We supply composites research centres that lay thermoplastic carbon tape by robot. They want one fibre placement robot cell that makes both flat panels and wound bodies, and we have no such product.

1. Volume: 15 cells a year.
2. It lays one 6.35 mm tow, heated by a 3 kW fibre-fed laser. Bobbins are 244 mm in diameter and 280 mm long, on a 76.2 mm core.
3. The laser's conduit is 58 mm thick and must not bend tighter than a 150 mm radius at its centre line.
4. Flat panels: at least 1,000 x 1,000 mm, on a surface 600 to 800 mm above the floor that one person can wheel out.
5. Round tools: up to 1,900 mm long, 1,000 mm in diameter and 300 kg, with the centre of mass up to 100 mm off the axis. They turn endlessly, in step with the robot. Our toolroom makes end adapters for each tool.
6. The tow is pressed on with up to 600 N, and height errors of ±4 mm are followed.
7. The tow is cut and restarted without an operator.
8. The robot's flange is ISO 9409-1-160-6-M10. It carries 210 kg with the centre of mass 200 mm in front, for a later multi-tow head.
9. Neither the robot nor the turning tool may drop or turn when power fails.
10. Site: an indoor hall with carbon dust, a concrete floor that takes anchors, 400 V three-phase and 6 bar air. The installed cell weighs at most 3,500 kg.
11. Works cost: at most EUR 160,000, without laser source, control cabinet and fencing.
12. The maker is a medium-sized machine builder with turning, milling, sheet metal, welding, printing and assembly shops. It buys castings, forgings, extrusions, mouldings, gears, heat treatment, coatings and circuit boards from regular suppliers.

# The design

## One station for panels and mandrels

Flat and round work never run together, so they can share one place in front of the robot. A headstock and a tailstock stand 2,460 mm from the arm's axis, and a trolley rolls in between them.

| Choice | Taken | Alternative | Why it loses |
|---|---|---|---|
| Carrier | six-axis arm on the floor | gantry | needs long machined guideways and still a three-axis wrist; the cost aim speaks against it |
| Foundation | separate plates on the concrete | one 20 mm plate under everything | 3.58 x 3.38 m weighs about 1.9 t and breaks the mass limit |
| Bobbin | on the forearm | on the head | a body 280 mm long would travel beside the nip, close to the faceplates |
| Wrist motors | behind the elbow | at the wrist | 3 x 9 kg moved 1.56 m forward adds 413 N m to A3, which has only about 400 to spare |

The positioner's axis is 1,325 mm high and the lay-up sheet 703 mm. That leaves a swing of 2 x 622 = 1,244 mm, less about 10 mm over the sheet's screw heads. The plates are 2,215 mm apart.

The trolley's legs stand 880 mm either way from its middle. With the two away from the arm 740 mm further in, on a frame of 40 mm tubes, it would tip at only 365 N on the boards' end, which anyone who leans or sits there can bring. Here that takes an estimated 175 x 9.81 x 0.884 / 0.15 = 10,100 N. The long sides, 296 mm outside the castors, are weaker: 175 x 9.81 x 0.304 / 0.296 = 1,760 N. The 1,760 mm between the legs ask for tubes of 60 x 60 x 3 mm: under 600 N the required square's edge sags an estimated 0.8 mm, with the plywood taken at 7,000 N/mm², and 4.2 of the roller's 5 mm are left. Tubes of 40 mm would sag 1.8 and leave 3.2, less than the 4 asked for.

Two clamps hold the boards at the end away from the arm. Alone they would leave the other end free, and a second pair there would stand 30 mm high beside the required square, in the head's way. Two screws from below hold that end.

## How long the arm must be

The nip is 850 mm from the wrist centre, and the head works leaning by 10°. The required square lies at the arm's end of the sheet, just clear of its screws. Its worst corner is 2,565 mm from A1, or 2,713 with the lean. A link of 1,350 and a forearm of 1,200, set out 350, reach 2,760 mm at that height. Arms 150 mm shorter in total reach only about 2,600.

## Holding 210 kg at full stretch

The payload gives 210 x 9.81 x 2.99 m = 6.2 kN m about A2, and the arm itself about 7 more. A2's reducer is rated at 6.7, so it needs help. A hydropneumatic cylinder pulls on a pin in the link: 1,861 mm² at 150 bar gives 28 kN, and a 294 mm lever makes that 8.2 kN m. About 5 is left at full stretch. With the link folded back the cylinder overbalances, and the drive sees an estimated 5.9.

| Axis | Static demand, N m | Reducer rated / peak | Motor x ratio | Brake x ratio |
|---|---|---|---|---|
| A1 | acceleration only | 4,900 / 12,250 | 30 x 250 = 7,500 | 8,000 |
| A2 | 5,900 (estimate) | 6,700 / 17,000 | 30 x 265 = 7,950 | 8,480 |
| A3 | 4,500 (estimate) | 4,900 / 12,250 | 30 x 250 = 7,500 | 8,000 |
| A4 | 210 x 9.81 x 0.44 = 906, and about 40 for the wrist itself | 1,200 / 2,500 | 8 x 220 = 1,760 | 1,980 |
| A5 | as A4 | 1,200 / 2,500 | 8 x 240 = 1,920 | 2,160 |
| A6 | acceleration only | 800 / 1,900 | 8 x 155 = 1,240 | 1,395 |
| Headstock | 300 x 9.81 x 0.1 = 294 | 3,800 / 9,500 | 30 x 150 = 4,500 | 4,800 |

The headstock is far stronger than it needs to be. It takes A3's reducer size and the large motor, so seven axes need only two motor sizes. All reducers have their own main bearings.

## Three drives through one forearm

The rear motors turn three shafts, one inside another: 45, 30 and 16 mm. The outer one drives A4. Mitre gears and belts in the fork and the swing housing carry the other two to A5 and A6. At full wrist speed A6's motor turns at 34.3 x 155 = 5,320 rpm, so the inner shafts each get a needle bearing near mid-span. Their first critical speed is then estimated at 7,100 rpm.

The shafts lie 41 mm below the elbow axis. A3's 28 mm input shaft then passes over the 45 mm tube with 41 - 14 - 22.5 = 4.5 mm between them.

## From bobbin to nip

A braked mandrel holds the bobbin, four geared drums draw the tow off, and a tube leads it to the head. There a feed roller restarts it, a clamp holds it and a knife shears it against a hardened anvil. Pinch roller, clamp and knife each have a 16 mm air cylinder, which gives 201 mm² x 0.6 MPa = 120 N.

The 70 mm compaction roller rides on a profile rail with ±5 mm of travel. A 40 mm cylinder presses it with 1,257 mm² x 0.6 MPa = 754 N. A silicone tyre lets the roller fit the surface, and a PTFE sleeve covers it.

From knife to nip the tow runs 45 mm straight and 55 mm round the roller. The shortest course is therefore about 100 mm.

## Materials at 15 cells a year

This volume pays for sand-casting patterns but not for dies. Iron serves up to the elbow, where stiffness counts. Beyond it, every kilogram loads A2 and A3.

| Pieces | Material | Process | What it asks of the shape |
|---|---|---|---|
| Base, column, link arm, gearcase | ductile iron | sand cast, machined | draft, walls that feed toward risers |
| Arm, wrist, fork and swing housings, fork and rear covers, clamp shells | A356 | sand cast, machined | machining stock on seats |
| Bedplate, headstock plate | S235 | flame cut, drilled | flat outline |
| Floor, sub and tailstock plates | S235 | laser cut, drilled | flat outline |
| Pedestal tubes, trolley frame | S235 | sawn; the frame welded | straight lengths |
| Shafts, pins, hubs, tool flange | C45 | mostly turned | round steps |
| A1 gears | 16MnCr5 | hobbed, case-hardened | ground bores |
| Head and creel plates | 6061-T6 | milled or laser cut | edge threads need thickness |
| Knife, anvil | tool steel O1 | milled, hardened, ground | simple blocks |
| Roller tyre | silicone | moulded, air holes cut | grooves along the pull |
| Hose clamps, belt guard | PA12 | powder printed | free shape, no tool |
| Lay-up boards | plywood | routed | flat |

Eighteen equal clamp shells hold the four pedestal tubes and the tail barrel. Reducers, motors, counterbalance, optics, valves and cylinders are bought.

## Cables that turn with the arm

Twelve motor and resolver cables and one supply line rise through a 90 mm bore in A1. A shaft seal keeps the gears' lubricant out of it. A 50 mm hose along the link carries the tools' supply, with a slack loop for A2. The laser conduit turns behind the creel between holders 350 mm apart, on a 175 mm radius. The hall's air comes into the base as an 8 mm tube, through a gland beside the sockets, which carry no air themselves.

## Building and servicing it

1. Join column, A1 reducer and base, since the base's screws enter from below. Bolt them to the bedplate.
2. Add the A2 reducer, link and counterbalance.
3. Build forearm and creel on benches and mount them. Then build the head up on the flange from sub-assemblies, adapter first, because the back plate covers the adapter's screws.
4. Set the pedestals, clamp them at one height and align the tailstock.
5. Roll in the trolley and thread the tow.

Large motors come out together with their pinion or input shaft. The fork's side covers open onto the wrist belts.

## Check against the brief

| Need | Verdict |
|---|---|
| 15 a year | met; no casting needs a die |
| Tow, bobbin, laser | sizes met; core and tow guide fit, optics rated 3 kW; whether the cooling air keeps the roller's PTFE below 260 °C is to be worked out and tested |
| Conduit radius 150 | 175 at the guided turn; free loops to be tested through all travel |
| Panel 1,000 x 1,000 at 600 to 800 | reach and height met, 1,170 x 1,530 sheet at 703; collisions and wheeling out by one person to be tested |
| Round tools | size met: 2,215 between plates, swing about 1,234; torque met; endless turning met, as no cable or stop limits the faceplate; step with the robot and head clearance near the plates to be tested |
| 600 N, ±4 mm | 754 N by calculation; ±4 mm not shown: of ±5 mm the trolley's sag takes an estimated 0.8, and the arm's own yield under 600 N must be worked out; friction to be tested |
| Cut and restart | to be tested |
| 210 kg | static torque within the ratings of A4 and A5; not shown for A2 and A3, whose 5,900 of 6,700 and 4,500 of 4,900 are estimates, to be redone with the parts' masses; acceleration to be tested |
| Hold without power | at rest met by brake torque on all seven axes; how far the axes run on when power fails at full speed must be worked out, and sets their brakes or top speed |
| Flange, site | flange circle and threads, voltage, air pressure and air inlet met; anchor holes drawn, the anchors' load in an emergency stop to be worked out; the flange pin's angle to its screws to be checked against the standard, sealing against carbon dust to be tested |
| 3,500 kg | 2,950 kg estimated; to be weighed |
| EUR 160,000 | not costed yet, which is due before release; shared motors, reducers and shells, sand castings and cut plates serve it |

Weak spots, still open:

- A4 and A5 have only about 250 N m of rated torque left at full payload; the acceleration that this allows has to be worked out.
- The tailstock does not retract, so the end adapters must close the gap.
- The bobbin's brake needs current, so the bobbin may run on when power fails. It needs a spring-applied brake, or a sum that shows the run-on to be harmless.
- Stops behind the axes' software limits are missed, and the model has none. To be worked out are the energy that each must take at full speed and payload, and stops that trail along on A1, A4 and A6, which turn through more than 360°.
- First castings of the column, fork covers and swing housing need checking for shrink voids.

design.py (build123d, millimetres) builds the pieces and their assembly, and ends with product, the parts list, where each made piece names the folder of its shop programs. Its other words: bodies: what moves as one, the first standing still; joins: how the copies of a body hold; joints: a tree, each at 0 in the pose drawn; loops: pins that close a linkage; couples: gears, screws, belts and cables; cables: drawn only; order: each copy with the way it comes from, and how far; show: about six seconds of the product at work; stands: false if it is held, hung or bolted down; mounted: what a wall, door or bench holds; yearly: how many are made in a year; spec: the ratings, loads, sizes and flows of such a product; drives: what moves each axis; tools: tool points with their payload. Part 1 of 5:

FILE: design.py
"""Single-tow laser fibre placement cell: six-axis arm with creel and head, headstock, tailstock and lay-up trolley."""

import math
from bisect import bisect
from collections import namedtuple
from functools import cache
from itertools import accumulate

from build123d import *


# ---------------------------------------------------------------- axes and pose
BED_T = 30
A2_OUT, A2_UP, LINK_L, ARM_L, ARM_DROP, HAND_L = 350, 675, 1350, 1200, 41, 240
POSE = {"A1": -25, "A2": -145, "A3": 151.5, "A4": 20, "A5": -5, "A6": -20}
# The controller keeps the axes within these; no stops stand behind its limits yet
LIMITS = {"A1": (-185, 185), "A2": (-145, -5), "A3": (-120, 155), "A4": (-350, 350), "A5": (-122.5, 122.5), "A6": (-350, 350)}

FLOOR = Location()
BASE = Pos(0, 0, BED_T)
COLUMN = BASE * Rot(0, 0, POSE["A1"])
LINK = COLUMN * Pos(A2_OUT, 0, A2_UP) * Rot(0, POSE["A2"], 0)
ARM = LINK * Pos(LINK_L, 0, 0) * Rot(0, POSE["A3"], 0)
FORK = ARM * Pos(ARM_L, 0, -ARM_DROP) * Rot(POSE["A4"], 0, 0)
SWING = FORK * Rot(0, POSE["A5"], 0)
HEAD = SWING * Pos(HAND_L, 0, 0) * Rot(POSE["A6"], 0, 0)

X, Y, Z = Vector(1, 0, 0), Vector(0, 1, 0), Vector(0, 0, 1)
SIDE = Plane.XZ  # u along x, v up, normal toward -y

# ---------------------------------------------------------------- fasteners and fits
PITCH = {3: 0.5, 4: 0.7, 5: 0.8, 6: 1, 8: 1.25, 10: 1.5, 12: 1.75, 16: 2, 20: 2.5, 24: 3}
CLEAR = {3: 3.4, 4: 4.5, 5: 5.5, 6: 6.6, 8: 9, 10: 11, 12: 13.5, 16: 17.5, 20: 22, 24: 25}
SINK = {3: 6.5, 4: 8, 5: 10, 6: 11, 8: 15, 10: 18, 12: 20, 16: 26, 20: 33, 24: 48}
CAP_HEAD = {3: (5.5, 2.5), 4: (7, 3), 5: (8.5, 4), 6: (10, 5), 8: (13, 6), 10: (16, 8), 12: (18, 10), 16: (24, 14), 20: (30, 17)}  # ISO 4762: across, key
HEX_HEAD = {12: (18, 7.5), 16: (24, 10), 20: (30, 12.5), 24: (36, 15)}  # ISO 4017: across flats, high
WASHER = {4: (4.3, 9, 0.8), 6: (6.4, 12, 1.6), 8: (8.4, 16, 1.6), 10: (10.5, 20, 2), 16: (17, 50, 3)}  # ISO 7089, and ISO 7093 for M16: bore, outside, thick
CIRCLIP = {12: (1, 11.5, 1.1, 1.8, 3.3), 50: (2, 47, 2.15, 5.1, 6.9), 80: (2.5, 76.5, 2.65, 7.4, 8.6)}  # DIN 471: thick, groove, slot, back, lugs
PILOT_PLAY, TIGHT, GLUE_GAP, LEAD_IN, DRAFT, STOCK = 0.06, 0.02, 0.1, 0.5, 1.5, 3
EDGE_BREAK = 0.5  # the chamfer on cut edges that a hand meets

# A set of screws in one joint face: thread, length, places, the length that they clamp, and the depth of their counterbores.
# Screws are of class 10.9 and tightened to torque. On whatever moves, they, the set screws and the rod ends go in with threadlocker.
Bolts = namedtuple("Bolts", "m length spots grip sunk hexagon washer", defaults=(0, False, False))


# ---------------------------------------------------------------- modelling helpers
def face_at(origin, normal, across=None):
    """A joint face: a plane whose x runs along the piece's x where it can, else along its y."""
    return Plane(origin, x_dir=across or (Y if abs(normal.X) > 0.9 else X), z_dir=normal)


def flipped(at):
    return Plane(at.origin, x_dir=at.x_dir, z_dir=-at.z_dir)


def polar(r, angle):
    return r * math.cos(math.radians(angle)), r * math.sin(math.radians(angle))


def circle(count, pcd, first=None):
    """Places on a pitch circle; they straddle the x axis unless the first angle is given."""
    return tuple(polar(pcd / 2, (180 / count if first is None else first) + 360 * k / count) for k in range(count))


def grid(us, vs):
    return tuple((u, v) for u in us for v in vs)


def outline(points):
    """A face through corners (u, v) or (u, v, radius)."""
    area = sum(a[0] * b[1] - a[1] * b[0] for a, b in zip(points, [*points[1:], points[0]]))
    with BuildSketch() as sketch:
        Polygon(*[p[:2] for p in (points if area > 0 else points[::-1])], align=None)
        for p in points:
            if len(p) > 2 and p[2]:
                fillet(sketch.vertices().sort_by_distance((p[0], p[1], 0))[0], p[2])
    return sketch.sketch


def oblong(u0, u1, v0, v1, r=0):
    return [(u0, v0, r), (u1, v0, r), (u1, v1, r), (u0, v1, r)]


def pear(a, ra, b, rb):
    """A face round two circles."""
    turn_by, lean = math.degrees(math.atan2(b[1] - a[1], b[0] - a[0])), math.degrees(math.acos((ra - rb) / math.dist(a, b)))
    on = lambda centre, r, angle: Vector(*centre) + Vector(*polar(r, turn_by + angle))
    with BuildSketch() as sketch:
        with BuildLine():
            ThreePointArc(on(a, ra, lean), on(a, ra, 180), on(a, ra, -lean))
            Line(on(a, ra, -lean), on(b, rb, -lean))
            ThreePointArc(on(b, rb, -lean), on(b, rb, 0), on(b, rb, lean))
            Line(on(b, rb, lean), on(a, ra, lean))
        make_face()
    return sketch.sketch


def slab(shape, at, thick, taper=0, mode=Mode.ADD):
    """Extrudes an outline from a plane, along its normal or, if thick is negative, against it."""
    face = at * (outline(shape) if isinstance(shape, list) else shape)
    return extrude(face, amount=abs(thick), dir=at.z_dir * math.copysign(1, thick), taper=taper, mode=mode)


def turn(profile, at=Plane.XY, mode=Mode.ADD):
    """Revolves a profile of (radius, height) about the plane's normal."""
    return revolve(Plane(at.origin, x_dir=at.x_dir, z_dir=-at.y_dir) * outline(profile), Axis(at.origin, at.z_dir), mode=mode)


def stepped(start, outer, inner=(), edge=LEAD_IN):
    """The profile of a turned piece from its steps (diameter, where it ends), with every outside corner chamfered."""
    run = lambda steps: [(d / 2, z) for (d, end), (_, begin) in zip(steps, [(0, start), *steps]) for z in (begin, end)]
    corners, profile = run(outer) + run(inner or [(0, outer[-1][1])])[::-1], []
    for a, b, c in zip([corners[-1], *corners], corners, [*corners[1:], corners[0]]):
        back, on = Vector(*a) - Vector(*b), Vector(*c) - Vector(*b)
        cut = min(edge, back.length / 2.5, on.length / 2.5)
        if b[0] > 0 and edge and on.cross(back).Z > 0:
            profile += [(round(b[0] + v.X, 3), round(b[1] + v.Y, 3)) for v in (back.normalized() * cut, on.normalized() * cut)]
        else:
            profile.append(b)
    return profile


def rods(at, spots, d, z0, z1, mode=Mode.ADD):
    """Cylinders on a plane, from z0 to z1 along its normal."""
    with Locations(*[at.location * Pos(u, v, (z0 + z1) / 2) for u, v in spots]):
        Cylinder(d / 2, abs(z1 - z0), mode=mode)


def bore(at, d, z0, z1, spots=((0, 0),)):
    rods(at, spots, d, z0, z1, Mode.SUBTRACT)


def drilled(at, d, depth, spots=((0, 0),)):
    """Blind holes behind a face, which end in the drill's point."""
    for u, v in spots:
        turn([(0, -depth - 0.3 * d), (d / 2, -depth), (d / 2, 0), (0, 0)], at.shift_origin(at.from_local_coords((u, v))), Mode.SUBTRACT)


def block(x0, x1, y0, y1, z0, z1, mode=Mode.ADD):
    with Locations(((x0 + x1) / 2, (y0 + y1) / 2, (z0 + z1) / 2)):
        Box(abs(x1 - x0), abs(y1 - y0), abs(z1 - z0), mode=mode)


def moved(bolts, to):
    return bolts._replace(spots=tuple((u + to[0], v + to[1]) for u, v in bolts.spots))


def mirrored(bolts):
    """The same holes, seen from the other side."""
    return bolts._replace(spots=tuple((u, -v) for u, v in bolts.spots))


def thread_depth(bolts):
    return math.ceil(bolts.length - bolts.grip + 4 * PITCH[bolts.m])


def tapped(at, bolts, depth=None):
    """The tapped holes behind a joint face."""
    bore(at, bolts.m, -(depth or thread_depth(bolts)), 0, bolts.spots)


def cleared(at, bolts, under=0):
    """The clearance holes and counterbores in front of a joint face."""
    bore(at, CLEAR[bolts.m], -under, bolts.grip + 1, bolts.spots)
    if bolts.sunk:
        bore(at, SINK[bolts.m], bolts.grip, bolts.grip + bolts.sunk, bolts.spots)


def mouth(at, d, edge=1):
    """The lead-in chamfer of a bore that opens in this face."""
    turn([(0, -edge), (d / 2, -edge), (d / 2 + edge, 0), (0, 0)], at, Mode.SUBTRACT)


def break_mouths(z, way, d, spots):
    """Countersinks the holes that open in this direction, in a plate's face at this height."""
    for u, v in spots:
        mouth(face_at((u, v, z), way), d, EDGE_BREAK)


def break_edges(piece, *ways):
    """Chamfers the outline of the piece's outermost face in each of these directions."""
    faces = [piece.faces().filter_by(Axis((0, 0, 0), way)).sort_by(Axis((0, 0, 0), way))[-1] for way in ways]
    chamfer([edge for face in faces for edge in face.outer_wire().edges()], EDGE_BREAK)


def circlip_groove(d, z0, z1):
    r = CIRCLIP[d][1] / 2
    turn(oblong(r, d / 2 + 1, z0, z1), mode=Mode.SUBTRACT)


def section(x, y0, y1, z0, z1, n, mid):
    """The outline across X at x: widest at height mid, and leaning in from there by twice the draft. n: 2 an ellipse, 6 nearly square."""
    y, half, edges = (y0 + y1) / 2, (y1 - y0) / 2, []
    for high in (z1 - mid, z0 - mid):
        lean = min(math.tan(math.radians(2 * DRAFT)) * abs(high), 0.6 * half)
        turns = [k * math.pi / 400 for k in range(401)]
        rise = [abs(math.sin(t)) ** (2 / n) if 0 < k < 400 else 0 for k, t in enumerate(turns)]
        fine = [Vector(x, y + (half - lean * r) * math.copysign(abs(math.cos(t)) ** (2 / n), math.cos(t)), mid + high * r) for t, r in zip(turns, rise)]
        run = [0, *accumulate((b - a).length for a, b in zip(fine, fine[1:]))]
        spots = [(bisect(run, s := run[-1] * k / 12) - 1, s) for k in range(1, 12)]
        points = [fine[0], *(fine[i] + (fine[i + 1] - fine[i]) * ((s - run[i]) / (run[i + 1] - run[i])) for i, s in spots), fine[-1]]
        ways = [Vector(0, -lean, way * high).normalized() * (run[-1] / 12) for way in (1, -1)]
        edges.append(Edge.make_spline(points, ways, parameters=list(range(13)), scale=False))
    return Wire(edges)


def even(rows, count=16):
    """Rows at even steps, on curves that pass through the given ones and never overshoot them."""
    steps = [b[0] - a[0] for a, b in zip(rows, rows[1:])]
    rates = [[(v - u) / h for u, v in zip(a, b)] for a, b, h in zip(rows, rows[1:], steps)]
    slopes = [rates[0], *([2 * p * q / (p + q) if p * q > 0 else 0 for p, q in zip(a, b)] for a, b in zip(rates, rates[1:])), rates[-1]]
    out = []
    for i in range(count):
        s, k = i * sum(steps) / (count - 1), 0
        while k < len(steps) - 1 and s > steps[k]:
            s, k = s - steps[k], k + 1
        t, h = s / steps[k], steps[k]
        out.append([(1 + 2 * t) * (1 - t) ** 2 * a + t * (1 - t) ** 2 * h * p + t * t * (3 - 2 * t) * b + t * t * (t - 1) * h * q for a, b, p, q in zip(rows[k], rows[k + 1], slopes[k], slopes[k + 1])])
    return out


def flowing(rows, mid, at, wall=0):
    """A smooth solid along the plane's x through rows (x, y0, y1, z0, z1, n), parted at height mid. With a wall: the room inside it."""
    return Solid.make_loft([at * section(x, y0 + wall, y1 - wall, z0 + wall, z1 - wall, n, mid) for x, y0, y1, z0, z1, n in even(rows)])


# ---------------------------------------------------------------- bought units
# Cycloidal reducers with their own main bearings and lip seals. z = 0 is the face on which the case sits; the carrier's face is at z = front.
Reducer = namedtuple("Reducer", "flange body carrier back thick front bore case output race", defaults=((),))
A1_REDUCER = Reducer(570, 470, 440, 40, 40, 95, 138, Bolts(16, 70, circle(16, 526), 40), Bolts(16, 60, circle(12, 390), 32), (160, 20, 44))
A2_REDUCER = Reducer(476, 380, 310, 90, 45, 54, 52, Bolts(16, 55, circle(16, 428), 28, 17), Bolts(16, 60, circle(12, 250), 34))
A3_REDUCER = Reducer(340, 284, 240, 70, 30, 60, 52, Bolts(12, 55, circle(16, 314), 30), Bolts(16, 55, circle(12, 190), 30))
A4_REDUCER = Reducer(190, 158, 130, 14, 16, 38, 52, Bolts(8, 30, circle(12, 175), 16), Bolts(10, 35, circle(8, 104), 19))
A5_REDUCER = A4_REDUCER._replace(bore=32, output=Bolts(10, 35, circle(8, 104), 19, 19))
A6_REDUCER = A4_REDUCER._replace(bore=32, output=Bolts(10, 30, circle(8, 78), 13))
RECESS = 4  # how deep a carrier sits in the link that it drives
RUN = 0.1  # running play inside bought units

# Servomotors with brake and resolver. z = 0 is the flange's face; the shaft points to +z.
Motor = namedtuple("Motor", "square pilot length shaft reach bolts")
LARGE_MOTOR = Motor(190, 130, 290, 32, 58, Bolts(12, 40, circle(4, 215), 18))
SMALL_MOTOR = Motor(130, 110, 180, 22, 74, Bolts(8, 25, circle(4, 145), 12))
MOTOR_PLUGS = ((-20, 28), (20, 22))  # power with brake, and resolver: place and diameter
KEYS = {16: (5, 5, 3), 22: (6, 6, 3.5), 30: (8, 5, 2.5), 32: (10, 8, 5), 45: (8, 5, 2.5)}  # DIN 6885 by shaft: width, height, depth; low keys on tubes
KEY_L = 18
BEARINGS = {"3001": (12, 28, 12), "6801": (12, 21, 5), "6004": (20, 42, 12), "6006": (30, 55, 13), "6009": (45, 75, 16), "6016": (80, 125, 22), "32016": (80, 125, 29)}
BEARING_FIT, CUP_FIT, SLIP = 0.01, 0.04, 0.02  # the interference of bearing rings (k5, N7) and of drawn cups, and the play of a hub that a set screw holds
SetScrew = namedtuple("SetScrew", "m length shaft z")
MANDREL_SET, DRUM_SET, PULLEY_SET = SetScrew(8, 25, 20, 32), SetScrew(4, 16, 8, 19.5), SetScrew(3, 5, 8, 6.5)
HUB_SET = SetScrew(6, 10, LARGE_MOTOR.shaft, 40)
SEATS = {name: round(outside - BEARING_FIT, 2) for name, (_, outside, _) in BEARINGS.items()}
NEEDLES = {"HK1616": (16, 22, 16), "HK3020": (30, 37, 20)}
PULLEY_TEETH, BELT_PITCH, PULLEY_W = 28, 8, 26  # HTD 8M, for a belt 20 wide
BACKLASH = 0.06  # of the module, on each spur gear
MITRE_MODULE, LARGE_MITRE, SMALL_MITRE, MITRE_BACK = 2.5, 32, 20, 48


def key_top(shaft):
    return shaft / 2 + KEYS[shaft][1] - KEYS[shaft][2]


def hub_bore(shaft, z0, z1, over=0):
    """A hub's bore with its keyway, on the +x side."""
    bore(Plane.XY, shaft + over, z0, z1)
    block(0, key_top(shaft) + 0.2, -KEYS[shaft][0] / 2, KEYS[shaft][0] / 2, z0, z1, Mode.SUBTRACT)


def belt_set(shaft):
    """The set screw that keeps a keyed pulley in its place."""
    return SetScrew(5, 8, shaft, PULLEY_W / 2)


def set_screw_face(s):
    """Where the tip bears on the shaft."""
    return face_at((0, s.shaft / 2 - SLIP / 2, s.z), Y)


def set_screw_hole(s):
    bore(set_screw_face(s), s.m, -s.shaft / 2, 50)


def key_shape(shaft, z, length=KEY_L, mode=Mode.SUBTRACT):
    """A round-ended key, or its keyway, on the +x side of a shaft."""
    width, height, depth = KEYS[shaft]
    with BuildSketch(face_at((shaft / 2 - depth, 0, z), X, Z)) as slot:
        SlotOverall(length, width)
    extrude(slot.sketch, amount=height, dir=X, mode=mode)


@cache
def make_key(shaft):
    with BuildPart() as key:
        key_shape(shaft, 0, mode=Mode.ADD)
    return key.part


@cache
def make_screw(m, length, hexagon=False):
    with BuildPart() as screw:
        tip = min(0.6, 0.12 * m)
        shank = [(0, -length), (m / 2 - tip, -length), (m / 2, tip - length), (m / 2, 0)]
        if hexagon:
            flats, high = HEX_HEAD[m]
            turn([*shank, (0, 0)])
            slab([polar(flats / math.sqrt(3), 60 * k) for k in range(6)], Plane.XY, high)
        else:
            across, key = CAP_HEAD[m]
            turn([*shank, (across / 2, 0), (across / 2, 0.9 * m), (across / 2 - 0.1 * m, m), (0, m)])
            slab([polar(key / math.sqrt(3), 60 * k) for k in range(6)], Plane.XY.offset(m), -0.55 * m, mode=Mode.SUBTRACT)
    return screw.part


@cache
def make_set_screw(m, length):
    with BuildPart() as screw:
        turn([(0, -length), (0.4 * m, -length), (m / 2, 0.1 * m - length), (m / 2, 0), (0, 0)])
        slab([polar(m / 2 / math.sqrt(3), 60 * k) for k in range(6)], Plane.XY, -0.6 * m, mode=Mode.SUBTRACT)
    return screw.part


@cache
def make_turned(*profile):
    """A piece that is nothing but its profile."""
    with BuildPart() as piece:
        turn(list(profile))
    return piece.part


def make_washer(m):
    hole, outside, thick = WASHER[m]
    return make_turned(*stepped(0, [(outside, thick)], [(hole, thick)], 0))


@cache
def make_circlip(d):
    """As it sits in its groove, with the gap at -y."""
    thick, groove, _, back, lug = CIRCLIP[d]
    with BuildPart() as clip:
        rods(Plane.XY, [(0, 0.2 * back)], groove + 1.6 * back, 0, thick)
        block(-1.5 * lug, 1.5 * lug, -groove, 0, 0, thick)
        rods(Plane.XY, [(0, 0)], groove + 2 * lug, 0, thick, Mode.INTERSECT)
        bore(Plane.XY, groove, 0, thick)
        block(-lug / 2, lug / 2, -groove, 0, 0, thick, Mode.SUBTRACT)
        bore(Plane.XY, 0.4 * lug, 0, thick, grid((-lug, lug), (-math.sqrt((groove + lug) ** 2 / 4 - lug ** 2),)))
    return clip.part


def raceway(name, play):
    """Where a bearing's rings meet; the rolling elements are one rib on the inner ring."""
    d, outside, width = BEARINGS[name]
    land, crest = d + 0.32 * (outside - d) + play, d + 0.72 * (outside - d) + play
    return [(land, 0.3 * width - play / 2), (crest, 0.7 * width + play / 2), (land, width)]


def make_inner_ring(name):
    d, _, width = BEARINGS[name]
    return make_turned(*stepped(0, raceway(name, 0), [(d, width)], 0.3))


def make_outer_ring(name):
    _, outside, width = BEARINGS[name]
    return make_turned(*stepped(0, [(outside, width)], raceway(name, RUN), 0.3))


def make_needle_bearing(name):
    d, outside, width = NEEDLES[name]
    return make_turned(*stepped(0, [(outside, width)], [(d + 0.04, width)], 0.3))


@cache
def make_reducer_case(r):
    rib = (4 - r.back, 8 - r.back + r.thick / 2)
    neck = [(r.carrier + 20, r.front - RECESS - 1)]
    with BuildPart() as case:
        turn(stepped(-r.back, [(r.body - PILOT_PLAY, 0), (r.flange, r.thick), *neck], [(r.carrier + RUN, rib[0]), (r.carrier - 8 + RUN, rib[1]), (r.carrier + RUN, neck[0][1])], 1))
        cleared(Plane.XY, r.case)
    return case.part


@cache
def make_reducer_carrier(r):
    waist = (4 - r.back - RUN / 2, 8 - r.back + r.thick / 2 + RUN / 2)
    race = [(r.bore, r.race[1]), (r.race[0], r.race[2])] if r.race else []  # of a hollow input shaft's bearing
    with BuildPart() as carrier:
        turn(stepped(-r.back, [(r.carrier - PILOT_PLAY, waist[0]), (r.carrier - 8, waist[1]), (r.carrier - PILOT_PLAY, r.front)], [*race, (r.bore, r.front)], 1))
        tapped(Plane.XY.offset(r.front), r.output)
    return carrier.part


@cache
def make_input_gear(length):
    """A large reducer's input shaft, in the frame of its motor: a keyed socket, a shank and the sun gear."""
    m = LARGE_MOTOR
    with BuildPart() as gear:
        turn(stepped(10, [(52, m.reach + 12), (28, length - 50), (A2_REDUCER.bore - RUN, length)], edge=1))
        hub_bore(m.shaft, 10, m.reach)
        set_screw_hole(HUB_SET)
    return gear.part


def plug_face(m):
    return face_at((0, m.square / 2 + 26, -0.78 * m.length), Y)


@cache
def make_motor_case(m):
    half, corner, stator = m.square / 2 - 2, math.hypot(*m.bolts.spots[0]) - m.bolts.m - 1, -0.6 * m.length
    cut = corner * math.sqrt(2) - half
    with BuildPart() as case:
        slab(oblong(-m.square / 2, m.square / 2, -m.square / 2, m.square / 2, m.bolts.m), Plane.XY, -m.bolts.grip)
        slab([(half, cut), (cut, half), (-cut, half), (-half, cut), (-half, -cut), (-cut, -half), (cut, -half), (half, -cut)], Plane.XY, 0.1 * m.length - m.length)
        turn(stepped(-m.length, [(1.7 * half, 0), (m.pilot - PILOT_PLAY, 3.5)], edge=2))
        for u, d in MOTOR_PLUGS:
            rods(plug_face(m), [(u, 0)], d, -29, 0)
        turn([(0, 12 - m.length), (0.36 * m.square, 12 - m.length), (0.36 * m.square, stator - 10), (m.shaft / 2 + RUN / 2, stator - 10), (m.shaft / 2 + RUN / 2, stator), (0.27 * m.square + 1, stator),
              (0.27 * m.square + 1, -20), (m.shaft / 2 + RUN / 2, -20), (m.shaft / 2 + RUN / 2, 4), (0, 4)], mode=Mode.SUBTRACT)
        bore(Plane.XY, CLEAR[m.bolts.m], -m.bolts.grip, 0, m.bolts.spots)
    return case.part


@cache
def make_motor_rotor(m, socket=0):
    """The rotor, with a keyed shaft or, for the middle wrist motor, a keyed socket."""
    stator = -0.6 * m.length
    with BuildPart() as rotor:
        turn(stepped(14 - m.length, [(m.shaft, stator + RUN / 2), (0.54 * m.square, -20 - RUN / 2), (m.shaft - SLIP, 3 if socket else m.reach)]))
        if socket:
            hub_bore(socket, -45, 3)
            mouth(Plane.XY.offset(3), socket)
        else:
            key_shape(m.shaft, m.reach / 2 + 7, m.reach - 18, Mode.ADD)
    return rotor.part


def make_motor_brake(m):
    return make_turned(*stepped(-0.82 * m.length, [(0.72 * m.square, -0.6 * m.length - 10)], [(m.shaft + 1, -0.6 * m.length - 10)]))


def make_motor_resolver(m):
    return make_turned(*stepped(12 - m.length, [(m.shaft + 30, -0.84 * m.length)], [(m.shaft + 1, -0.84 * m.length)]))


@cache
def make_pulley(shaft, teeth=PULLEY_TEETH, pitch=BELT_PITCH, width=PULLEY_W, over=0):
    r, flange = teeth * pitch / (2 * math.pi) - 0.086 * pitch, width / 13
    with BuildPart() as pulley:
        rods(Plane.XY, [(0, 0)], 2 * r, 0, width)
        bore(Plane.XY, 0.64 * pitch, 0, width, circle(teeth, 2 * r - 0.2 * pitch))
        for z in (0, width - flange):
            rods(Plane.XY, [(0, 0)], 2 * r + pitch, z, z + flange)
        if shaft in KEYS:
            hub_bore(shaft, 0, width, over)
            set_screw_hole(belt_set(shaft))
        else:
            bore(Plane.XY, shaft, 0, width)
            set_screw_hole(PULLEY_SET)
    return pulley.part


@cache
def make_belt(centres, teeth=PULLEY_TEETH, pitch=BELT_PITCH, width=PULLEY_W):
    """A toothed belt round two equal pulleys, one at the origin and one along x; its teeth are left off."""
    r = teeth * pitch / (2 * math.pi) - 0.086 * pitch
    with BuildPart() as belt:
        with BuildSketch(Plane.XY.offset(width * 3 / 26)):
            with Locations((centres / 2, 0)):
                SlotCenterToCenter(centres, 2 * r + 0.6 * pitch)
                SlotCenterToCenter(centres, 2 * r, mode=Mode.SUBTRACT)
        extrude(amount=width * 20 / 26)
    return belt.part


@cache
def make_mitre_gear(teeth, shaft):
    """A straight mitre gear with its cone's apex at the origin, and a tooth on +x."""
    m, r, toe = MITRE_MODULE, MITRE_MODULE * teeth / 2, 0.74
    lean = math.sqrt(0.5)
    flank = [(-1.4 * m, 0.92 * m), (0, 0.74 * m), (m, 0.29 * m)]  # height over the pitch cone, half thickness
    heel = [Vector(r + h * lean, side * w, r - h * lean) for side in (1, -1) for h, w in flank[::side]]
    tooth = Solid.make_loft([Wire.make_polygon([p * k for p in heel]) for k in (1, toe)], ruled=True)
    root = (r - 1.25 * m * lean, r + 1.25 * m * lean)
    with BuildPart() as gear:
        turn([(0, root[1] * toe), (root[0] * toe, root[1] * toe), root, (root[0] - 3, root[1] + 3), (shaft / 2 + 8, root[1] + 3), (shaft / 2 + 8, MITRE_BACK), (0, MITRE_BACK)])
        with PolarLocations(0, teeth):
            add(tooth)
        hub_bore(shaft, 0, MITRE_BACK)
    return gear.part


def gear_teeth(module, teeth, z0, z1):
    """Cuts involute tooth gaps, with a tooth on +x."""
    pitch, angle = module * teeth / 2, math.radians(20)
    base, root, tip = pitch * math.cos(angle), pitch - 1.25 * module, pitch + module + 0.2
    involute = lambda r: math.tan(a := math.acos(min(base / r, 1))) - a
    on = lambda r, side: polar(r, side * math.degrees(math.pi / (2 * teeth) + BACKLASH * module / (2 * pitch) - involute(pitch) + involute(r)))
    with BuildSketch() as gap:
        with BuildLine():
            for side in (-1, 1):
                ThreePointArc(on(root, side), on(pitch, side), on(tip, side))
            for r in (root, tip):
                Line(on(r, -1), on(r, 1))
        make_face()
    cutter = Solid.extrude(Pos(0, 0, z0) * gap.face(), Z * (z1 - z0))
    with PolarLocations(0, teeth, 180 / teeth):
        add(cutter, mode=Mode.SUBTRACT)


def case_seat(at, r):
    """The pilot bore and the tapped holes for a reducer's case."""
    bore(at, r.body, -r.back - 2, 0)
    mouth(at, r.body)
    tapped(at, r.case)


def carrier_seat(at, r):
    """The recess and the screw holes for a reducer's carrier; the plane is the carrier's face."""
    bore(at, r.carrier, -RECESS, 0)
    mouth(flipped(at.offset(-RECESS)), r.carrier)
    cleared(at, r.output)


def motor_seat(at, m, wall):
    """The pilot bore and the tapped holes for a motor; the plane's normal points to the motor."""
    bore(at, m.pilot, -wall, 0)
    mouth(at, m.pilot)
    tapped(at, m.bolts)


# ---------------------------------------------------------------- bedplate and base
BED, FOOT, FOOT_T, BASE_TOP = 1000, 830, 32, 189
FOOT_BOLTS = Bolts(24, 60, grid((-365, 365), (-290, 290)) + grid((-290, 290), (-365, 365)), FOOT_T, 0, True)
ANCHOR_HOLES = grid((-450, 0, 450), (-450, 450)) + grid((-450, 450), (0,))
BASE_CONE = [(0, 0), (352, 0), (350, FOOT_T), (262, BASE_TOP - 24, 40), (258, BASE_TOP + STOCK, 6), (0, BASE_TOP + STOCK)]
BASE_ROOM = [(0, -STOCK), (322, -STOCK), (320, 45, 20), (235, BASE_TOP - RECESS - A1_REDUCER.output.grip, 20), (0, BASE_TOP - RECESS - A1_REDUCER.output.grip)]  # the cone thickens toward its risers
BASE_HOLE = 150
A1_CARRIER = face_at((0, 0, BASE_TOP - RECESS), -Z)
PANEL_FACE, PANEL_WINDOW, PANEL_T = face_at((-356, 0, 92), -X), (210, 76), 4
PANEL_SCREWS = Bolts(6, 16, grid((-118, 0, 118), (-48, 48)), PANEL_T)
PLUGS, PLUG_SIZE = ((-62, 0), (62, 0)), (84, 44)
PLUG_SCREWS = Bolts(4, 10, tuple((u + du, dv) for u, _ in PLUGS for du, dv in grid((-36, 36), (-27, 27))), 5)
EARTH_FACE, EARTH_SCREW = face_at((-345, 200, FOOT_T), Z, -X), Bolts(8, 16, ((0, 0),), 2, washer=True)
AIR_FACE = face_at((-310, 133, 112), Y)  # the air tube's gland sits here, beside the panel
CARD_SCREWS = Bolts(4, 12, grid((0,), (-24, 24)), PANEL_T)


@cache
def make_bedplate():
    with BuildPart() as plate:
        slab(oblong(-BED / 2, BED / 2, -BED / 2, BED / 2, 40), Plane.XY, -BED_T)
        break_edges(plate, Z, -Z)
        bore(Plane.XY, 400, -BED_T, 0)
        bore(Plane.XY, CLEAR[20], -BED_T, 0, ANCHOR_HOLES)
        break_mouths(0, Z, CLEAR[20], ANCHOR_HOLES)
        tapped(Plane.XY, FOOT_BOLTS, BED_T)
    return plate.part


@cache
def base_outside():
    half = FOOT / 2
    quarter = [(half - 52, 130, 150), (half, 265, 40), (half, 340, 40), (340, half, 40), (265, half, 40), (130, half - 52, 150)]
    with BuildPart() as base:
        slab([(*tuple(Vector(u, v).rotate(Axis.Z, 90 * k))[:2], r) for k in range(4) for u, v, r in quarter], Plane.XY.offset(-STOCK), FOOT_T + STOCK, taper=DRAFT)
        turn(BASE_CONE)
        slab(oblong(PANEL_FACE.origin.X - STOCK - 4, -200, -138, 138, 12), Plane.XY, 154, taper=DRAFT)
    return base.part


@cache
def base_inside():
    with BuildPart() as room:
        turn(BASE_ROOM)
        turn([(0, 100), (BASE_HOLE / 2 + 3, 100), (BASE_HOLE / 2, BASE_TOP + STOCK), (0, BASE_TOP + STOCK)])
        slab(oblong(-PANEL_WINDOW[0] / 2, PANEL_WINDOW[0] / 2, -PANEL_WINDOW[1] / 2, PANEL_WINDOW[1] / 2, 12), PANEL_FACE.offset(10), -170)
    return room.part


@cache
def make_base():
    with BuildPart() as base:
        add(base_outside())
        add(base_inside(), mode=Mode.SUBTRACT)
        block(-FOOT, FOOT, -FOOT, FOOT, -10, 0, Mode.SUBTRACT)
        block(-FOOT, FOOT, -FOOT, FOOT, BASE_TOP, BASE_TOP + 10, Mode.SUBTRACT)
        slab(oblong(-150, 150, -70, 60), PANEL_FACE, 20, mode=Mode.SUBTRACT)
        carrier_seat(A1_CARRIER, A1_REDUCER)
        cleared(Plane.XY, FOOT_BOLTS)
        tapped(PANEL_FACE, PANEL_SCREWS)
        tapped(EARTH_FACE, EARTH_SCREW)
        bore(AIR_FACE, 30, 0, 10)
        bore(AIR_FACE, GLAND_THREAD[0], -30, 0)
    return base.part


@cache
def make_earth_lug():
    with BuildPart() as lug:
        slab(pear((0, 0), 8, (18, 0), 4), Plane.XY, EARTH_SCREW.grip)
        rods(face_at((0, 0, 4.5), X), [(0, 0)], 8.5, 16, 36)
        bore(Plane.XY, WASHER[8][0], 0, EARTH_SCREW.grip)
    return lug.part


@cache
def make_connector_panel():
    with BuildPart() as panel:
        slab(oblong(-130, 130, -58, 58, 8), Plane.XY, PANEL_T)
        for u, v in PLUGS:
            slab(oblong(u - 34, u + 34, v - 17, v + 17, 4), Plane.XY, PANEL_T, mode=Mode.SUBTRACT)
        cleared(Plane.XY, PANEL_SCREWS)
        cleared(Plane.XY, CARD_SCREWS)
        tapped(Plane.XY.offset(PANEL_T), PLUG_SCREWS, PANEL_T)
    return panel.part


@cache
def make_base_socket():
    """A keyed heavy-duty socket: one takes the motors and brakes, the other the data and the head's supply."""
    u, v = PLUG_SIZE[0] / 2, PLUG_SIZE[1] / 2
    with BuildPart() as socket:
        slab(oblong(-u, u, -v - 10, v + 10, 5), Plane.XY, PLUG_SCREWS.grip)
        slab(oblong(-u + 4, u - 4, -v, v, 6), Plane.XY, 30)
        slab(oblong(-u + 8, u - 8, -v + 4, v - 4, 3), Plane.XY.offset(30), -14, mode=Mode.SUBTRACT)
        slab(oblong(-32, 32, -15, 15, 3), Plane.XY, -24)
        bore(Plane.XY, CLEAR[4], 0, PLUG_SCREWS.grip, [(a - PLUGS[0][0], b) for a, b in PLUG_SCREWS.spots[:4]])
    return socket.part


@cache
def make_resolver_converter():
    """The card that reads the six resolvers, in its case."""
    with BuildPart() as card:
        slab(oblong(-14, 14, -32, 32, 3), Plane.XY, -110)
        tapped(Plane.XY, CARD_SCREWS)
    return card.part


# ---------------------------------------------------------------- rotating column
COLUMN_FOOT, DECK, CEILING = 280, 388, 350
A1_SEAT = face_at((0, 0, COLUMN_FOOT), -Z)
A1_MODULE, PINION_TEETH, CENTRE_TEETH, A1_GEAR_Z, A1_GEAR_W = 2.5, 24, 96, 323, 24
A1_MOTOR = face_at((-A1_MODULE * (PINION_TEETH + CENTRE_TEETH) / 2, 0, DECK), Z)
A1_SLEEVE, GUIDE_D = (130, 106), 100
A1_SEAL_SHAFT, A1_SEAL_OUTSIDE, A1_SEAL_W = 120, 150, 12  # shaft seal DIN 3760, which keeps the gears' lubricant out of the cable way
A1_SEAL_FACE, A1_SEAL_DEPTH = face_at((0, 0, CEILING), -Z), 14
A2_SEAT, A2_MOTOR = face_at((A2_OUT, -165, A2_UP), -Y), face_at((A2_OUT, 45, A2_UP), Y)
UPRIGHT = Plane((0, 0, 0), x_dir=Z, z_dir=Y)
# Rows up the neck: height, back and front, near and far face, fullness.
NECK_ROWS = [(335, 70, 262, -135, 100, 3), (390, 72, 345, -150, 95, 3), (470, 90, 455, -152, 62, 3.4), (560, 115, 530, -154, 36, 4), (680, 140, 555, -154, 30, 4)]
COLUMN_DISC = [(0, COLUMN_FOOT - STOCK), (290, COLUMN_FOOT - STOCK), (290, 352, 14), (240, 378, 60), (0, DECK - 2)]
COLUMN_HEAD = [(0, -216), (237, -213), (243, -48), (240, -9, 36), (150, -7), (145, 0), (0, 0)]  # from the motor's side
MOTOR_PAD = 296
HEAD_ROOM = [(0, -260), (187, -260), (187, -168), (222, -160, 8), (222, -33, 20), (62, -33), (62, 40), (0, 40)]
BALANCER_Y, PIVOT, EAR_GAP, EAR_T, EAR_BORE = -297, (-622, 584), 200, 28, 45
OUTRIGGER = [(-120, -150), (-250, -40), (-480, BALANCER_Y + 128, 200), (-745, BALANCER_Y + 128), (-745, BALANCER_Y - 128), (-410, BALANCER_Y - 128, 150), (-150, -232)]
OUTRIGGER_FOOT, OUTRIGGER_T = 305, 60
EAR = [(-745, 345), (-405, 345), (-588, 684, 55), (-690, 684, 55)]
EAR_FACES = [face_at((PIVOT[0], BALANCER_Y + side * (EAR_GAP / 2 + EAR_T), PIVOT[1]), Y * side) for side in (-1, 1)]
TRUNNION_D, TRUNNION_SCREWS = 40, Bolts(6, 20, circle(4, 62), 8)
HOSE_D, HOSE_CLAMP_SCREWS = 50, Bolts(8, 30, ((0, -42), (0, 42)), 16, washer=True)
HOSE_LEDGE = face_at((-110, -330, 340), Z, -Y)  # it carries the supply hose's lowest clamp
LEDGE, LEDGE_CUT = oblong(-110, 22, -230, 58, 15), oblong(-32, 34, -70, 70, 10)


@cache
def column_outside():
    with BuildPart() as column:
        turn(COLUMN_DISC)
        add(flowing(NECK_ROWS, 0, UPRIGHT))
        turn(COLUMN_HEAD, A2_MOTOR.offset(STOCK))
        x = A1_MOTOR.origin.X
        for way in (100, -100):
            slab(oblong(x - 102, x + 96, 350, DECK + STOCK + 3, 6), SIDE, way, taper=DRAFT)
    return column.part


@cache
def column_outrigger():
    """The arm that carries the counterbalance, with its two ears and the ledge for a hose clamp."""
    with BuildPart() as outrigger:
        slab(OUTRIGGER, Plane.XY.offset(OUTRIGGER_FOOT), OUTRIGGER_T)
        slab(LEDGE, HOSE_LEDGE.offset(STOCK), OUTRIGGER_FOOT - HOSE_LEDGE.origin.Z - STOCK)
        for ear in EAR_FACES:
            slab(EAR, SIDE.offset(-ear.origin.Y), EAR_T * ear.z_dir.Y)
            rods(ear, [(0, 0)], 84, 0, STOCK)
    return outrigger.part


@cache
def column_inside():
    with BuildPart() as room:
        turn([(0, 220), (232, 220), (232, CEILING, 6), (0, CEILING)])
        add(flowing([(395, *NECK_ROWS[1][1:]), *NECK_ROWS[2:]], 0, UPRIGHT, 15))
        turn(HEAD_ROOM, A2_MOTOR.offset(STOCK))
    return room.part


@cache
def make_column():
    with BuildPart() as column:
        add([column_outside(), column_outrigger()])
        add(column_inside(), mode=Mode.SUBTRACT)
        bore(A1_SEAT, 600, 0, 20)
        bore(A2_SEAT, 500, 0, 20)
        bore(A2_MOTOR, MOTOR_PAD, 0, 10)
        slab(oblong(-110, 210, -104, 104), A1_MOTOR, 10, mode=Mode.SUBTRACT)
        case_seat(A1_SEAT, A1_REDUCER)
        case_seat(A2_SEAT, A2_REDUCER)
        motor_seat(A1_MOTOR, LARGE_MOTOR, DECK - CEILING)
        motor_seat(A2_MOTOR, LARGE_MOTOR, 40)
        bore(Plane.XY, GUIDE_D, CEILING, DECK)
        bore(A1_SEAL_FACE, A1_SEAL_OUTSIDE, -A1_SEAL_DEPTH, 0)
        mouth(A1_SEAL_FACE, A1_SEAL_OUTSIDE)
        slab(LEDGE_CUT, HOSE_LEDGE, STOCK + 1, mode=Mode.SUBTRACT)
        tapped(HOSE_LEDGE, HOSE_CLAMP_SCREWS)
        for ear in EAR_FACES:
            bore(ear, 90, 0, STOCK)
            bore(ear, EAR_BORE, -EAR_T, 0)
            tapped(ear, TRUNNION_SCREWS)
    return column.part


GUIDE_TUBE = stepped(160, [(GUIDE_D - 2, CEILING), (GUIDE_D + 0.1, DECK), (GUIDE_D + 7, DECK + 4)], [(GUIDE_D - 10, DECK + 4)], 1)
PINION_BLANK = stepped(0, [(A1_MODULE * (PINION_TEETH + 2), A1_GEAR_W + 2), (51, 54)], [(LARGE_MOTOR.shaft, 54)])
CENTRE_BLANK = stepped(0, [(A1_MODULE * (CENTRE_TEETH + 2), A1_GEAR_W)], [(A1_SLEEVE[0], A1_GEAR_W)])


@cache
def make_a1_pinion():
    with BuildPart() as pinion:
        turn(PINION_BLANK)
        gear_teeth(A1_MODULE, PINION_TEETH, 0, A1_GEAR_W + 2)
        hub_bore(LARGE_MOTOR.shaft, 0, 54)
        set_screw_hole(HUB_SET)
    return pinion.part


@cache
def make_centre_gear():
    with BuildPart() as gear:
        turn(CENTRE_BLANK)
        gear_teeth(A1_MODULE, CENTRE_TEETH, 0, A1_GEAR_W)
    return gear.part


def make_a1_input_sleeve():
    """The hollow input shaft of the A1 reducer; the centre gear is shrunk on it, and its ground neck runs in the column's seal."""
    shoulder, journal, (race, z0, z1) = COLUMN_FOOT - A1_GEAR_Z, A1_REDUCER.bore - RUN, A1_REDUCER.race
    steps = [(A1_SEAL_SHAFT, shoulder - A1_GEAR_W), (A1_SLEEVE[0] + 0.08, shoulder), (journal, z0 + RUN / 2), (race - RUN, z1 - RUN / 2), (journal, 70)]
    neck, top = A1_SEAL_SHAFT / 2, COLUMN_FOOT - CEILING - A1_SEAL_W
    with BuildPart() as sleeve:
        turn(stepped(top, steps, [(A1_SLEEVE[1], 70)]))
        turn([(neck - 2, top), (neck, top), (neck, top + 4.5)], mode=Mode.SUBTRACT)  # lead-in for the lip
    return sleeve.part


def make_a1_seal():
    """z = 0 is its air side. The lip is drawn as it sits on the shaft, without its garter spring."""
    r, rim = A1_SEAL_SHAFT / 2, A1_SEAL_OUTSIDE / 2
    return make_turned((rim - 1, 0), (rim, 1), (rim, A1_SEAL_W), (rim - 4, A1_SEAL_W), (rim - 4, 3.5), (r + 4, 3.5), (r + 4, A1_SEAL_W - 0.5), (r + 2.5, A1_SEAL_W - 0.5), (r, A1_SEAL_W - 3), (r + 2.5, 3.5), (r + 2.5, 0))


# ---------------------------------------------------------------- counterbalance
CRANK_R, CRANK_ANGLE, CRANK_PIN_D, EYE_BORE, EYE_W = 300, 96, 50, 55, 62  # the rod pulls on this pin of the link
CRANK = polar(CRANK_R, CRANK_ANGLE)
LINK_IN_COLUMN = COLUMN.inverse() * LINK
PULL = (LINK_IN_COLUMN * Pos(CRANK[0], BALANCER_Y, CRANK[1])).position - Vector(PIVOT[0], BALANCER_Y, PIVOT[1])
BALANCER = COLUMN * Pos(PIVOT[0], BALANCER_Y, PIVOT[1]) * Rot(0, -math.degrees(math.atan2(PULL.Z, PULL.X)), 0)
# At 150 bar the rod pulls with 28 kN: 8.2 kN m about A2 at full stretch, which leaves the drive 5.9 at most, with or without the payload.
ROD_L, ROD_D, PISTON_D, PISTON_L, BARREL_BORE = 600, 40, 63, 40, (70, 445)
HOOD_TOP, HOOD_HALF, HOOD_T, HOOD_SEAM = 192, 94, 2, 0.5
HOOD_SCREWS = Bolts(6, 12, grid((-170, 390), (-60, 60)), HOOD_T)
HOOD_SIDE = [(-195, HOOD_TOP - 8), (-195, -85, 30), (-38, -85), (-38, 38, 37), (38, 38, 37), (38, -85), (470, -85, 20), (470, 60, 40), (425, HOOD_TOP - 30), (425, HOOD_TOP - 8)]
TRUNNION_PIN = stepped(-EAR_T - 38, [(TRUNNION_D - 0.05, -EAR_T), (EAR_BORE - SLIP, 0), (78, TRUNNION_SCREWS.grip)], edge=1)
LUG_BACK = -EYE_W / 2 - 51
CRANK_GROOVE = (LUG_BACK - CIRCLIP[CRANK_PIN_D][2], LUG_BACK)
CRANK_PIN = stepped(LUG_BACK - 8, [(CRANK_PIN_D + TIGHT * 2, -EYE_W / 2 - 1), (EYE_BORE - 0.05, EYE_W / 2 + 0.5), (68, EYE_W / 2 + 10)], edge=1)


@cache
def make_trunnion_pin():
    with BuildPart() as pin:
        turn(TRUNNION_PIN)
        cleared(Plane.XY, TRUNNION_SCREWS)
    return pin.part


@cache
def make_crank_pin():
    with BuildPart() as pin:
        turn(CRANK_PIN)
        circlip_groove(CRANK_PIN_D, *CRANK_GROOVE)
    return pin.part


@cache
def make_balancer_barrel():
    along = face_at((0, 0, 0), X)
    with BuildPart() as barrel:
        turn(stepped(-160, [(120, 520), (80, 545)], edge=4), along)
        rods(SIDE, [(0, 0)], 70, 0.5 - EAR_GAP / 2, EAR_GAP / 2 - 0.5)
        for x0, x1 in ((-190, -150), (378, 402)):
            slab([(-50, -40), (50, -40), (88, 90, 20), (88, HOOD_TOP, 10), (-88, HOOD_TOP, 10), (-88, 90, 20)], along.offset(x0), x1 - x0)
        rods(along, [(-45, 130), (45, 130)], 86, -150, 378)  # nitrogen accumulators
        bore(along, PISTON_D + RUN, *BARREL_BORE)
        bore(along, ROD_D + RUN, BARREL_BORE[1], 545)
        for side in (-1, 1):
            bore(SIDE, TRUNNION_D, side * 60, side * EAR_GAP / 2)
        tapped(Plane.XY.offset(HOOD_TOP), HOOD_SCREWS)
    return barrel.part


@cache
def make_balancer_rod():
    with BuildPart() as rod:
        turn(stepped(-ROD_L, [(PISTON_D, PISTON_L - ROD_L), (ROD_D, -30)]), face_at((0, 0, 0), X))
        turn(stepped(-EYE_W / 2, [(88, EYE_W / 2)], [(EYE_BORE, EYE_W / 2)], 2), SIDE)
    return rod.part


@cache
def make_balancer_cover(side):
    """One of two halves that meet on top: -1 the near one, 1 the far one."""
    t, flank = HOOD_T, side * HOOD_HALF
    with BuildPart() as cover:
        slab([(side * HOOD_SEAM, HOOD_TOP), (flank, HOOD_TOP, t), (flank, -100), (flank + side * t, -100), (flank + side * t, HOOD_TOP + t, 2 * t), (side * HOOD_SEAM, HOOD_TOP + t)], face_at((-200, 0, 0), X), 700)
        slab([(HOOD_SIDE[0][0], HOOD_TOP + 5), *HOOD_SIDE[1:-1], (HOOD_SIDE[-1][0], HOOD_TOP + 5)], SIDE.offset(-100), 200, mode=Mode.INTERSECT)
        cleared(Plane.XY.offset(HOOD_TOP), HOOD_SCREWS)
    return cover.part


# ---------------------------------------------------------------- link arm
# Rows across the link: place along it, front and back edge, inner and outer face (measured outward from the arm's plane), fullness.
LINK_ROWS = [(-70, -150, 170, 228, 365, 4), (30, -190, 236, 226, 382, 4), (170, -188, 305, 220, 394, 4), (300, -170, 284, 216, 402, 4), (460, -146, 232, 214, 402, 4),
             (700, -120, 208, 214, 396, 3.6), (1000, -94, 194, 214, 384, 3.6), (1200, -84, 160, 216, 368, 3.6), (1380, -96, 120, 220, 356, 3.6)]
LINK_PARTING, LINK_WALL = 262, 13
SHOULDER_FACE = -A2_SEAT.origin.Y + A2_REDUCER.front - RECESS
ELBOW_FACE = 205
SHOULDER_FLOOR, ELBOW_FLOOR = SHOULDER_FACE + RECESS + A2_REDUCER.output.grip, ELBOW_FACE + RECESS + A3_REDUCER.output.grip
SHOULDER_HUB = [(0, SHOULDER_FACE - STOCK), (228, SHOULDER_FACE - STOCK, 6), (232, LINK_PARTING), (224, 400, 26), (0, 400)]
SHOULDER_DISH = [(0, SHOULDER_FLOOR), (214, SHOULDER_FLOOR, 14), (209, 372, 14), (186, 381), (184, 430), (0, 430)]
ELBOW_HUB = [(0, ELBOW_FACE - STOCK), (173, ELBOW_FACE - STOCK, 6), (177, LINK_PARTING), (171, 378, 22), (0, 378)]
ELBOW_DISH = [(0, ELBOW_FLOOR), (152, ELBOW_FLOOR, 30), (155, 353, 12), (132, 361), (130, 410), (0, 410)]  # the wall thickens toward the floor, which feeds it
LUG_R, LUG_OUT = 54, -BALANCER_Y - EYE_W / 2 - 1
CRANK_FACE = face_at((CRANK[0], -SHOULDER_FACE, CRANK[1]), Y)
CORE_HOLE, CORE_HOLE_D = face_at((836, -394, 85), -Y), 46
CORE_PLUG = stepped(-12, [(CORE_HOLE_D + 0.08, 0), (54, 4)], [(CORE_HOLE_D - 6, 0), (0, 4)], 1)
HOSE_PADS = [face_at((451, -404, 105), -Y), face_at((1130, -378, 105), -Y)]
PAD = oblong(-22, 22, -62, 62, 15)
ELBOW = face_at((LINK_L, 0, 0), -Y)
SHOULDER_CARRIER, ELBOW_CARRIER = SIDE.offset(SHOULDER_FACE + RECESS), ELBOW.offset(ELBOW_FACE + RECESS)


@cache
def link_outside():
    with BuildPart() as hubs:
        turn(SHOULDER_HUB, SIDE)
        turn(ELBOW_HUB, ELBOW)
        lug = pear(polar(130, CRANK_ANGLE), 100, CRANK, LUG_R)
        slab(lug, SIDE.offset(LINK_PARTING), SHOULDER_FACE - STOCK - LINK_PARTING, taper=DRAFT)
        slab(lug, SIDE.offset(LINK_PARTING), LUG_OUT - LINK_PARTING, taper=DRAFT)
        for pad in HOSE_PADS:
            slab(PAD, pad.offset(-60), 60 + STOCK, taper=DRAFT)
        turn([(0, -40), (38, -40), (35, STOCK), (0, STOCK)], CORE_HOLE)
        add(flowing(LINK_ROWS, LINK_PARTING, SIDE))
    return hubs.part


@cache
def link_inside():
    with BuildPart() as room:
        add(flowing(LINK_ROWS, LINK_PARTING, SIDE, LINK_WALL))
        slab([(-100, 0), (-100, -SHOULDER_FLOOR - 8), (200, -SHOULDER_FLOOR - 8), (290, -200), (LINK_L - 240, -200), (LINK_L - 150, -ELBOW_FLOOR - 8), (LINK_L + 50, -ELBOW_FLOOR - 8), (LINK_L + 50, 0)],
             Plane.XY.offset(-300), 700, mode=Mode.SUBTRACT)
        turn(SHOULDER_DISH, SIDE)
        turn(ELBOW_DISH, ELBOW)
        rods(CORE_HOLE, [(0, 0)], CORE_HOLE_D - 2 * STOCK, -60, 30)
    return room.part


@cache
def make_link_arm():
    with BuildPart() as cuts:
        block(-300, 280, -SHOULDER_FACE + 10, -SHOULDER_FACE, -300, 400)
        rods(ELBOW, [(0, 0)], 360, ELBOW_FACE - 10, ELBOW_FACE)
        rods(CRANK_FACE, [(0, 0)], CRANK_PIN_D, -60, 0)
        rods(CORE_HOLE, [(0, 0)], CORE_HOLE_D, -45, 0)
        for pad in (*HOSE_PADS, CORE_HOLE):
            slab(oblong(-36, 36, -64, 64) if pad in HOSE_PADS else oblong(-38, 38, -38, 38, 37), pad, STOCK + 1)
    with BuildPart() as link:
        add(link_outside())
        add(link_inside(), mode=Mode.SUBTRACT)
        add(cuts.part, mode=Mode.SUBTRACT)
        carrier_seat(SHOULDER_CARRIER, A2_REDUCER)
        carrier_seat(ELBOW_CARRIER, A3_REDUCER)
        for pad in HOSE_PADS:
            tapped(pad, HOSE_CLAMP_SCREWS)
    return link.part


@cache
def make_hose_clamp():
    r, grip = HOSE_D / 2 + 1, HOSE_CLAMP_SCREWS.grip
    with BuildPart() as clamp:
        slab([(-52, 0), (-r, 0), (-r, 2 * r, r - 0.5), (r, 2 * r, r - 0.5), (r, 0), (52, 0), (52, grip, 3), (r + 6, grip), (r + 6, 2 * r + 7, r + 5), (-r - 6, 2 * r + 7, r + 5), (-r - 6, grip), (-52, grip, 3)],
             face_at((-18, 0, 0), X), 36)
        cleared(Plane.XY, HOSE_CLAMP_SCREWS)
    return clamp.part


# ---------------------------------------------------------------- arm housing and wrist housing
ARM_REAR, ARM_FRONT, ARM_WALL, BULKHEAD = -255, 500, 12, (-190, -168)
# Rows along the arm: place, bottom and top, the two sides, fullness.
ARM_ROWS = [(ARM_REAR - STOCK, -295, 213, -99, 99, 6), (-170, -292, 210, -103, 103, 5), (0, -228, 186, -118, 118, 3.4), (150, -190, 135, -120, 120, 2.7), (320, -168, 88, -121, 121, 2.2),
            (ARM_FRONT + STOCK, -161, 79, -120, 120, 2)]
A3_SEAT = face_at((0, A3_REDUCER.front - RECESS - ELBOW_FACE, 0), -Y)
ARM_SIDE = 128
A3_MOTOR = face_at((0, ARM_SIDE, 0), Y)
ARM_BARREL = [(0, -ARM_SIDE - STOCK), (150, -ARM_SIDE - STOCK, 10), (174, -100, 30), (180, 0), (175, STOCK - A3_SEAT.origin.Y, 3), (0, STOCK - A3_SEAT.origin.Y)]
BARREL_ROOM = [(0, -170), (62, -170), (62, -96), (164, -96, 25), (164, 106, 10), (139, 112), (139, 200), (0, 200)]
ARM_PADS = [(215, 72), (-205, 135)]  # the creel stands on their far ends
HOSE_RIB = (360, 72)  # far enough from the elbow for the hose to bend round the hub
ARM_HOSE_PAD = face_at((HOSE_RIB[0], -ARM_SIDE, HOSE_RIB[1]), -Y)
CREEL_SCREWS = Bolts(10, 30, tuple((u, -v + dv) for u, v in ARM_PADS for dv in (-40, 40)), 12)
DRIVE_LINE = face_at((0, 0, -ARM_DROP), X)  # its normal is the A4 axis
MOTOR_PITCH, MOTOR_PLATE_T = 168, 15  # a belt of 560
MOTOR_SEATS = [(v, SMALL_MOTOR.pilot + bool(v)) for v in (-MOTOR_PITCH, 0, MOTOR_PITCH)]  # the outer two motors shift in theirs to tension the belts
REAR_FACE, FRONT_FACE = flipped(DRIVE_LINE.offset(ARM_REAR)), DRIVE_LINE.offset(ARM_FRONT)

BELT_CHAMBER = oblong(-70, 70, -226, 226, 50)
MOTOR_PLATE_SCREWS = Bolts(10, 35, grid((-83, 83), (-170, -85, 0, 85, 170)), MOTOR_PLATE_T)
WRIST_SCREWS, WRIST_SPIGOT = Bolts(10, 40, circle(12, 134), 20), 100
FORK_REAR = -362
WRIST_SEAT = ARM_L + FORK_REAR + RECESS - A4_REDUCER.front - ARM_FRONT
WRIST_L = ARM_L + FORK_REAR - 2 - ARM_FRONT
WRIST_SKIN = [(0, -5 - STOCK), (WRIST_SPIGOT / 2 + STOCK, -5 - STOCK), (WRIST_SPIGOT / 2 + STOCK, -STOCK), (118, -STOCK), (118, 14, 30), (111, 45, 80), (105, WRIST_L - 75, 200), (110, WRIST_L - 45, 60),
              (110, WRIST_L + STOCK), (0, WRIST_L + STOCK)]
WRIST_ROOM = [(0, -60), (40, -60), (40, WRIST_SCREWS.grip), (100, WRIST_SCREWS.grip, 12), (94, WRIST_SEAT - 45, 12), (76, WRIST_SEAT - 28), (76, WRIST_SEAT + STOCK), (93, WRIST_SEAT + STOCK),
              (93, WRIST_L + 60), (0, WRIST_L + 60)]
SKIRT_BORE = 194


@cache
def arm_outside():
    with BuildPart() as arm:
        turn(ARM_BARREL, SIDE)
        for (u, v), way in zip((*ARM_PADS, HOSE_RIB), (-1, -1, 1)):
            slab(oblong(u - 24, u + 24, v - 66, v + 66, 15), SIDE, way * (ARM_SIDE + STOCK), taper=DRAFT)
        add(flowing(ARM_ROWS, 0, SIDE))
    return arm.part


@cache
def arm_inside():
    rows = [(BULKHEAD[1], *ARM_ROWS[1][1:]), *ARM_ROWS[2:-1], (ARM_FRONT - 30, *ARM_ROWS[-1][1:])]
    with BuildPart() as room:
        turn(BARREL_ROOM, SIDE)
        rods(DRIVE_LINE, [(0, 0)], WRIST_SPIGOT - 2 * STOCK, ARM_FRONT - 60, ARM_FRONT + 60)
        rods(DRIVE_LINE, [(0, 0)], 66, BULKHEAD[0] - 5, BULKHEAD[1] + 10)
        slab(BELT_CHAMBER, DRIVE_LINE.offset(BULKHEAD[0]), ARM_REAR - BULKHEAD[0] - 60)
        add(flowing(rows, 0, SIDE, ARM_WALL))
    return room.part


@cache
def make_arm_housing():
    with BuildPart() as cuts:
        slab(oblong(-150, 150, -300, 300), REAR_FACE, 10)
        rods(FRONT_FACE, [(0, 0)], 260, 0, 10)
        rods(FRONT_FACE, [(0, 0)], WRIST_SPIGOT, -32, 0)
        rods(DRIVE_LINE, [(0, 0)], SEATS["6009"], BULKHEAD[0] - 1, BULKHEAD[0] + BEARINGS["6009"][2])
        rods(A3_SEAT, [(0, 0)], 360, 0, 10)
        slab(oblong(-250, 250, -220, 220), A3_MOTOR, 10)
        slab(oblong(-26, 26, -68, 68), ARM_HOSE_PAD, 10)
    with BuildPart() as arm:
        add(arm_outside())
        add(arm_inside(), mode=Mode.SUBTRACT)
        add(cuts.part, mode=Mode.SUBTRACT)
        case_seat(A3_SEAT, A3_REDUCER)
        motor_seat(A3_MOTOR, LARGE_MOTOR, 34)
        tapped(A3_MOTOR, CREEL_SCREWS)
        tapped(ARM_HOSE_PAD, HOSE_CLAMP_SCREWS)
        tapped(REAR_FACE, MOTOR_PLATE_SCREWS)
        tapped(FRONT_FACE, WRIST_SCREWS)
    return arm.part


@cache
def make_motor_plate():
    with BuildPart() as plate:
        slab(oblong(-97, 97, -248, 248, 48), Plane.XY, MOTOR_PLATE_T)
        break_edges(plate, Z, -Z)
        for v, d in MOTOR_SEATS:
            motor_seat(face_at((0, v, MOTOR_PLATE_T), Z), SMALL_MOTOR._replace(pilot=d), MOTOR_PLATE_T)
        cleared(Plane.XY, MOTOR_PLATE_SCREWS)
    return plate.part


@cache
def make_wrist_housing():
    seat, spigot = Plane.XY.offset(WRIST_SEAT), (WRIST_SPIGOT - PILOT_PLAY) / 2
    with BuildPart() as housing:
        turn(WRIST_SKIN)
        turn(WRIST_ROOM, mode=Mode.SUBTRACT)
        turn([(0, -5), (spigot - 1, -5), (spigot, -4), (spigot, 0), (130, 0), (130, -20), (0, -20)], mode=Mode.SUBTRACT)
        bore(seat, SKIRT_BORE, 0, 60)
        bore(Plane.XY, 240, WRIST_L, WRIST_L + 10)
        case_seat(seat, A4_REDUCER)
        cleared(Plane.XY, WRIST_SCREWS)
    return housing.part


# ---------------------------------------------------------------- the three wrist shafts, one inside another; z is x of the arm
CROSS_X = -248  # a belt of 720 on fixed centres, picked for its length
APEX = ARM_L + CROSS_X
MOTOR_FACE = ARM_REAR - MOTOR_PLATE_T
A5_PULLEY_X, A4_PULLEY_X = MOTOR_FACE + 18, MOTOR_FACE + 48
ROOT_FRONT = -192
GEAR_KEY = MITRE_BACK - KEY_L / 2 - 1
Shaft = namedtuple("Shaft", "d bore start end keys seats", defaults=((),))  # seats: the lengths ground for needle bearings, at the start and at the end
A4_TUBE = Shaft(45, 37 - CUP_FIT, A4_PULLEY_X, ARM_FRONT + WRIST_SEAT - 16, (A4_PULLEY_X + PULLEY_W / 2, ARM_FRONT + WRIST_SEAT - 33), (NEEDLES["HK3020"][2],))
A5_TUBE = Shaft(30, 22 - CUP_FIT, A5_PULLEY_X, APEX - 28, (A5_PULLEY_X + PULLEY_W / 2, APEX - GEAR_KEY), (NEEDLES["HK1616"][2],) * 2)
A6_SHAFT = Shaft(16, 0, MOTOR_FACE - 44, ARM_L + ROOT_FRONT + 11, (MOTOR_FACE - 32, APEX + GEAR_KEY))
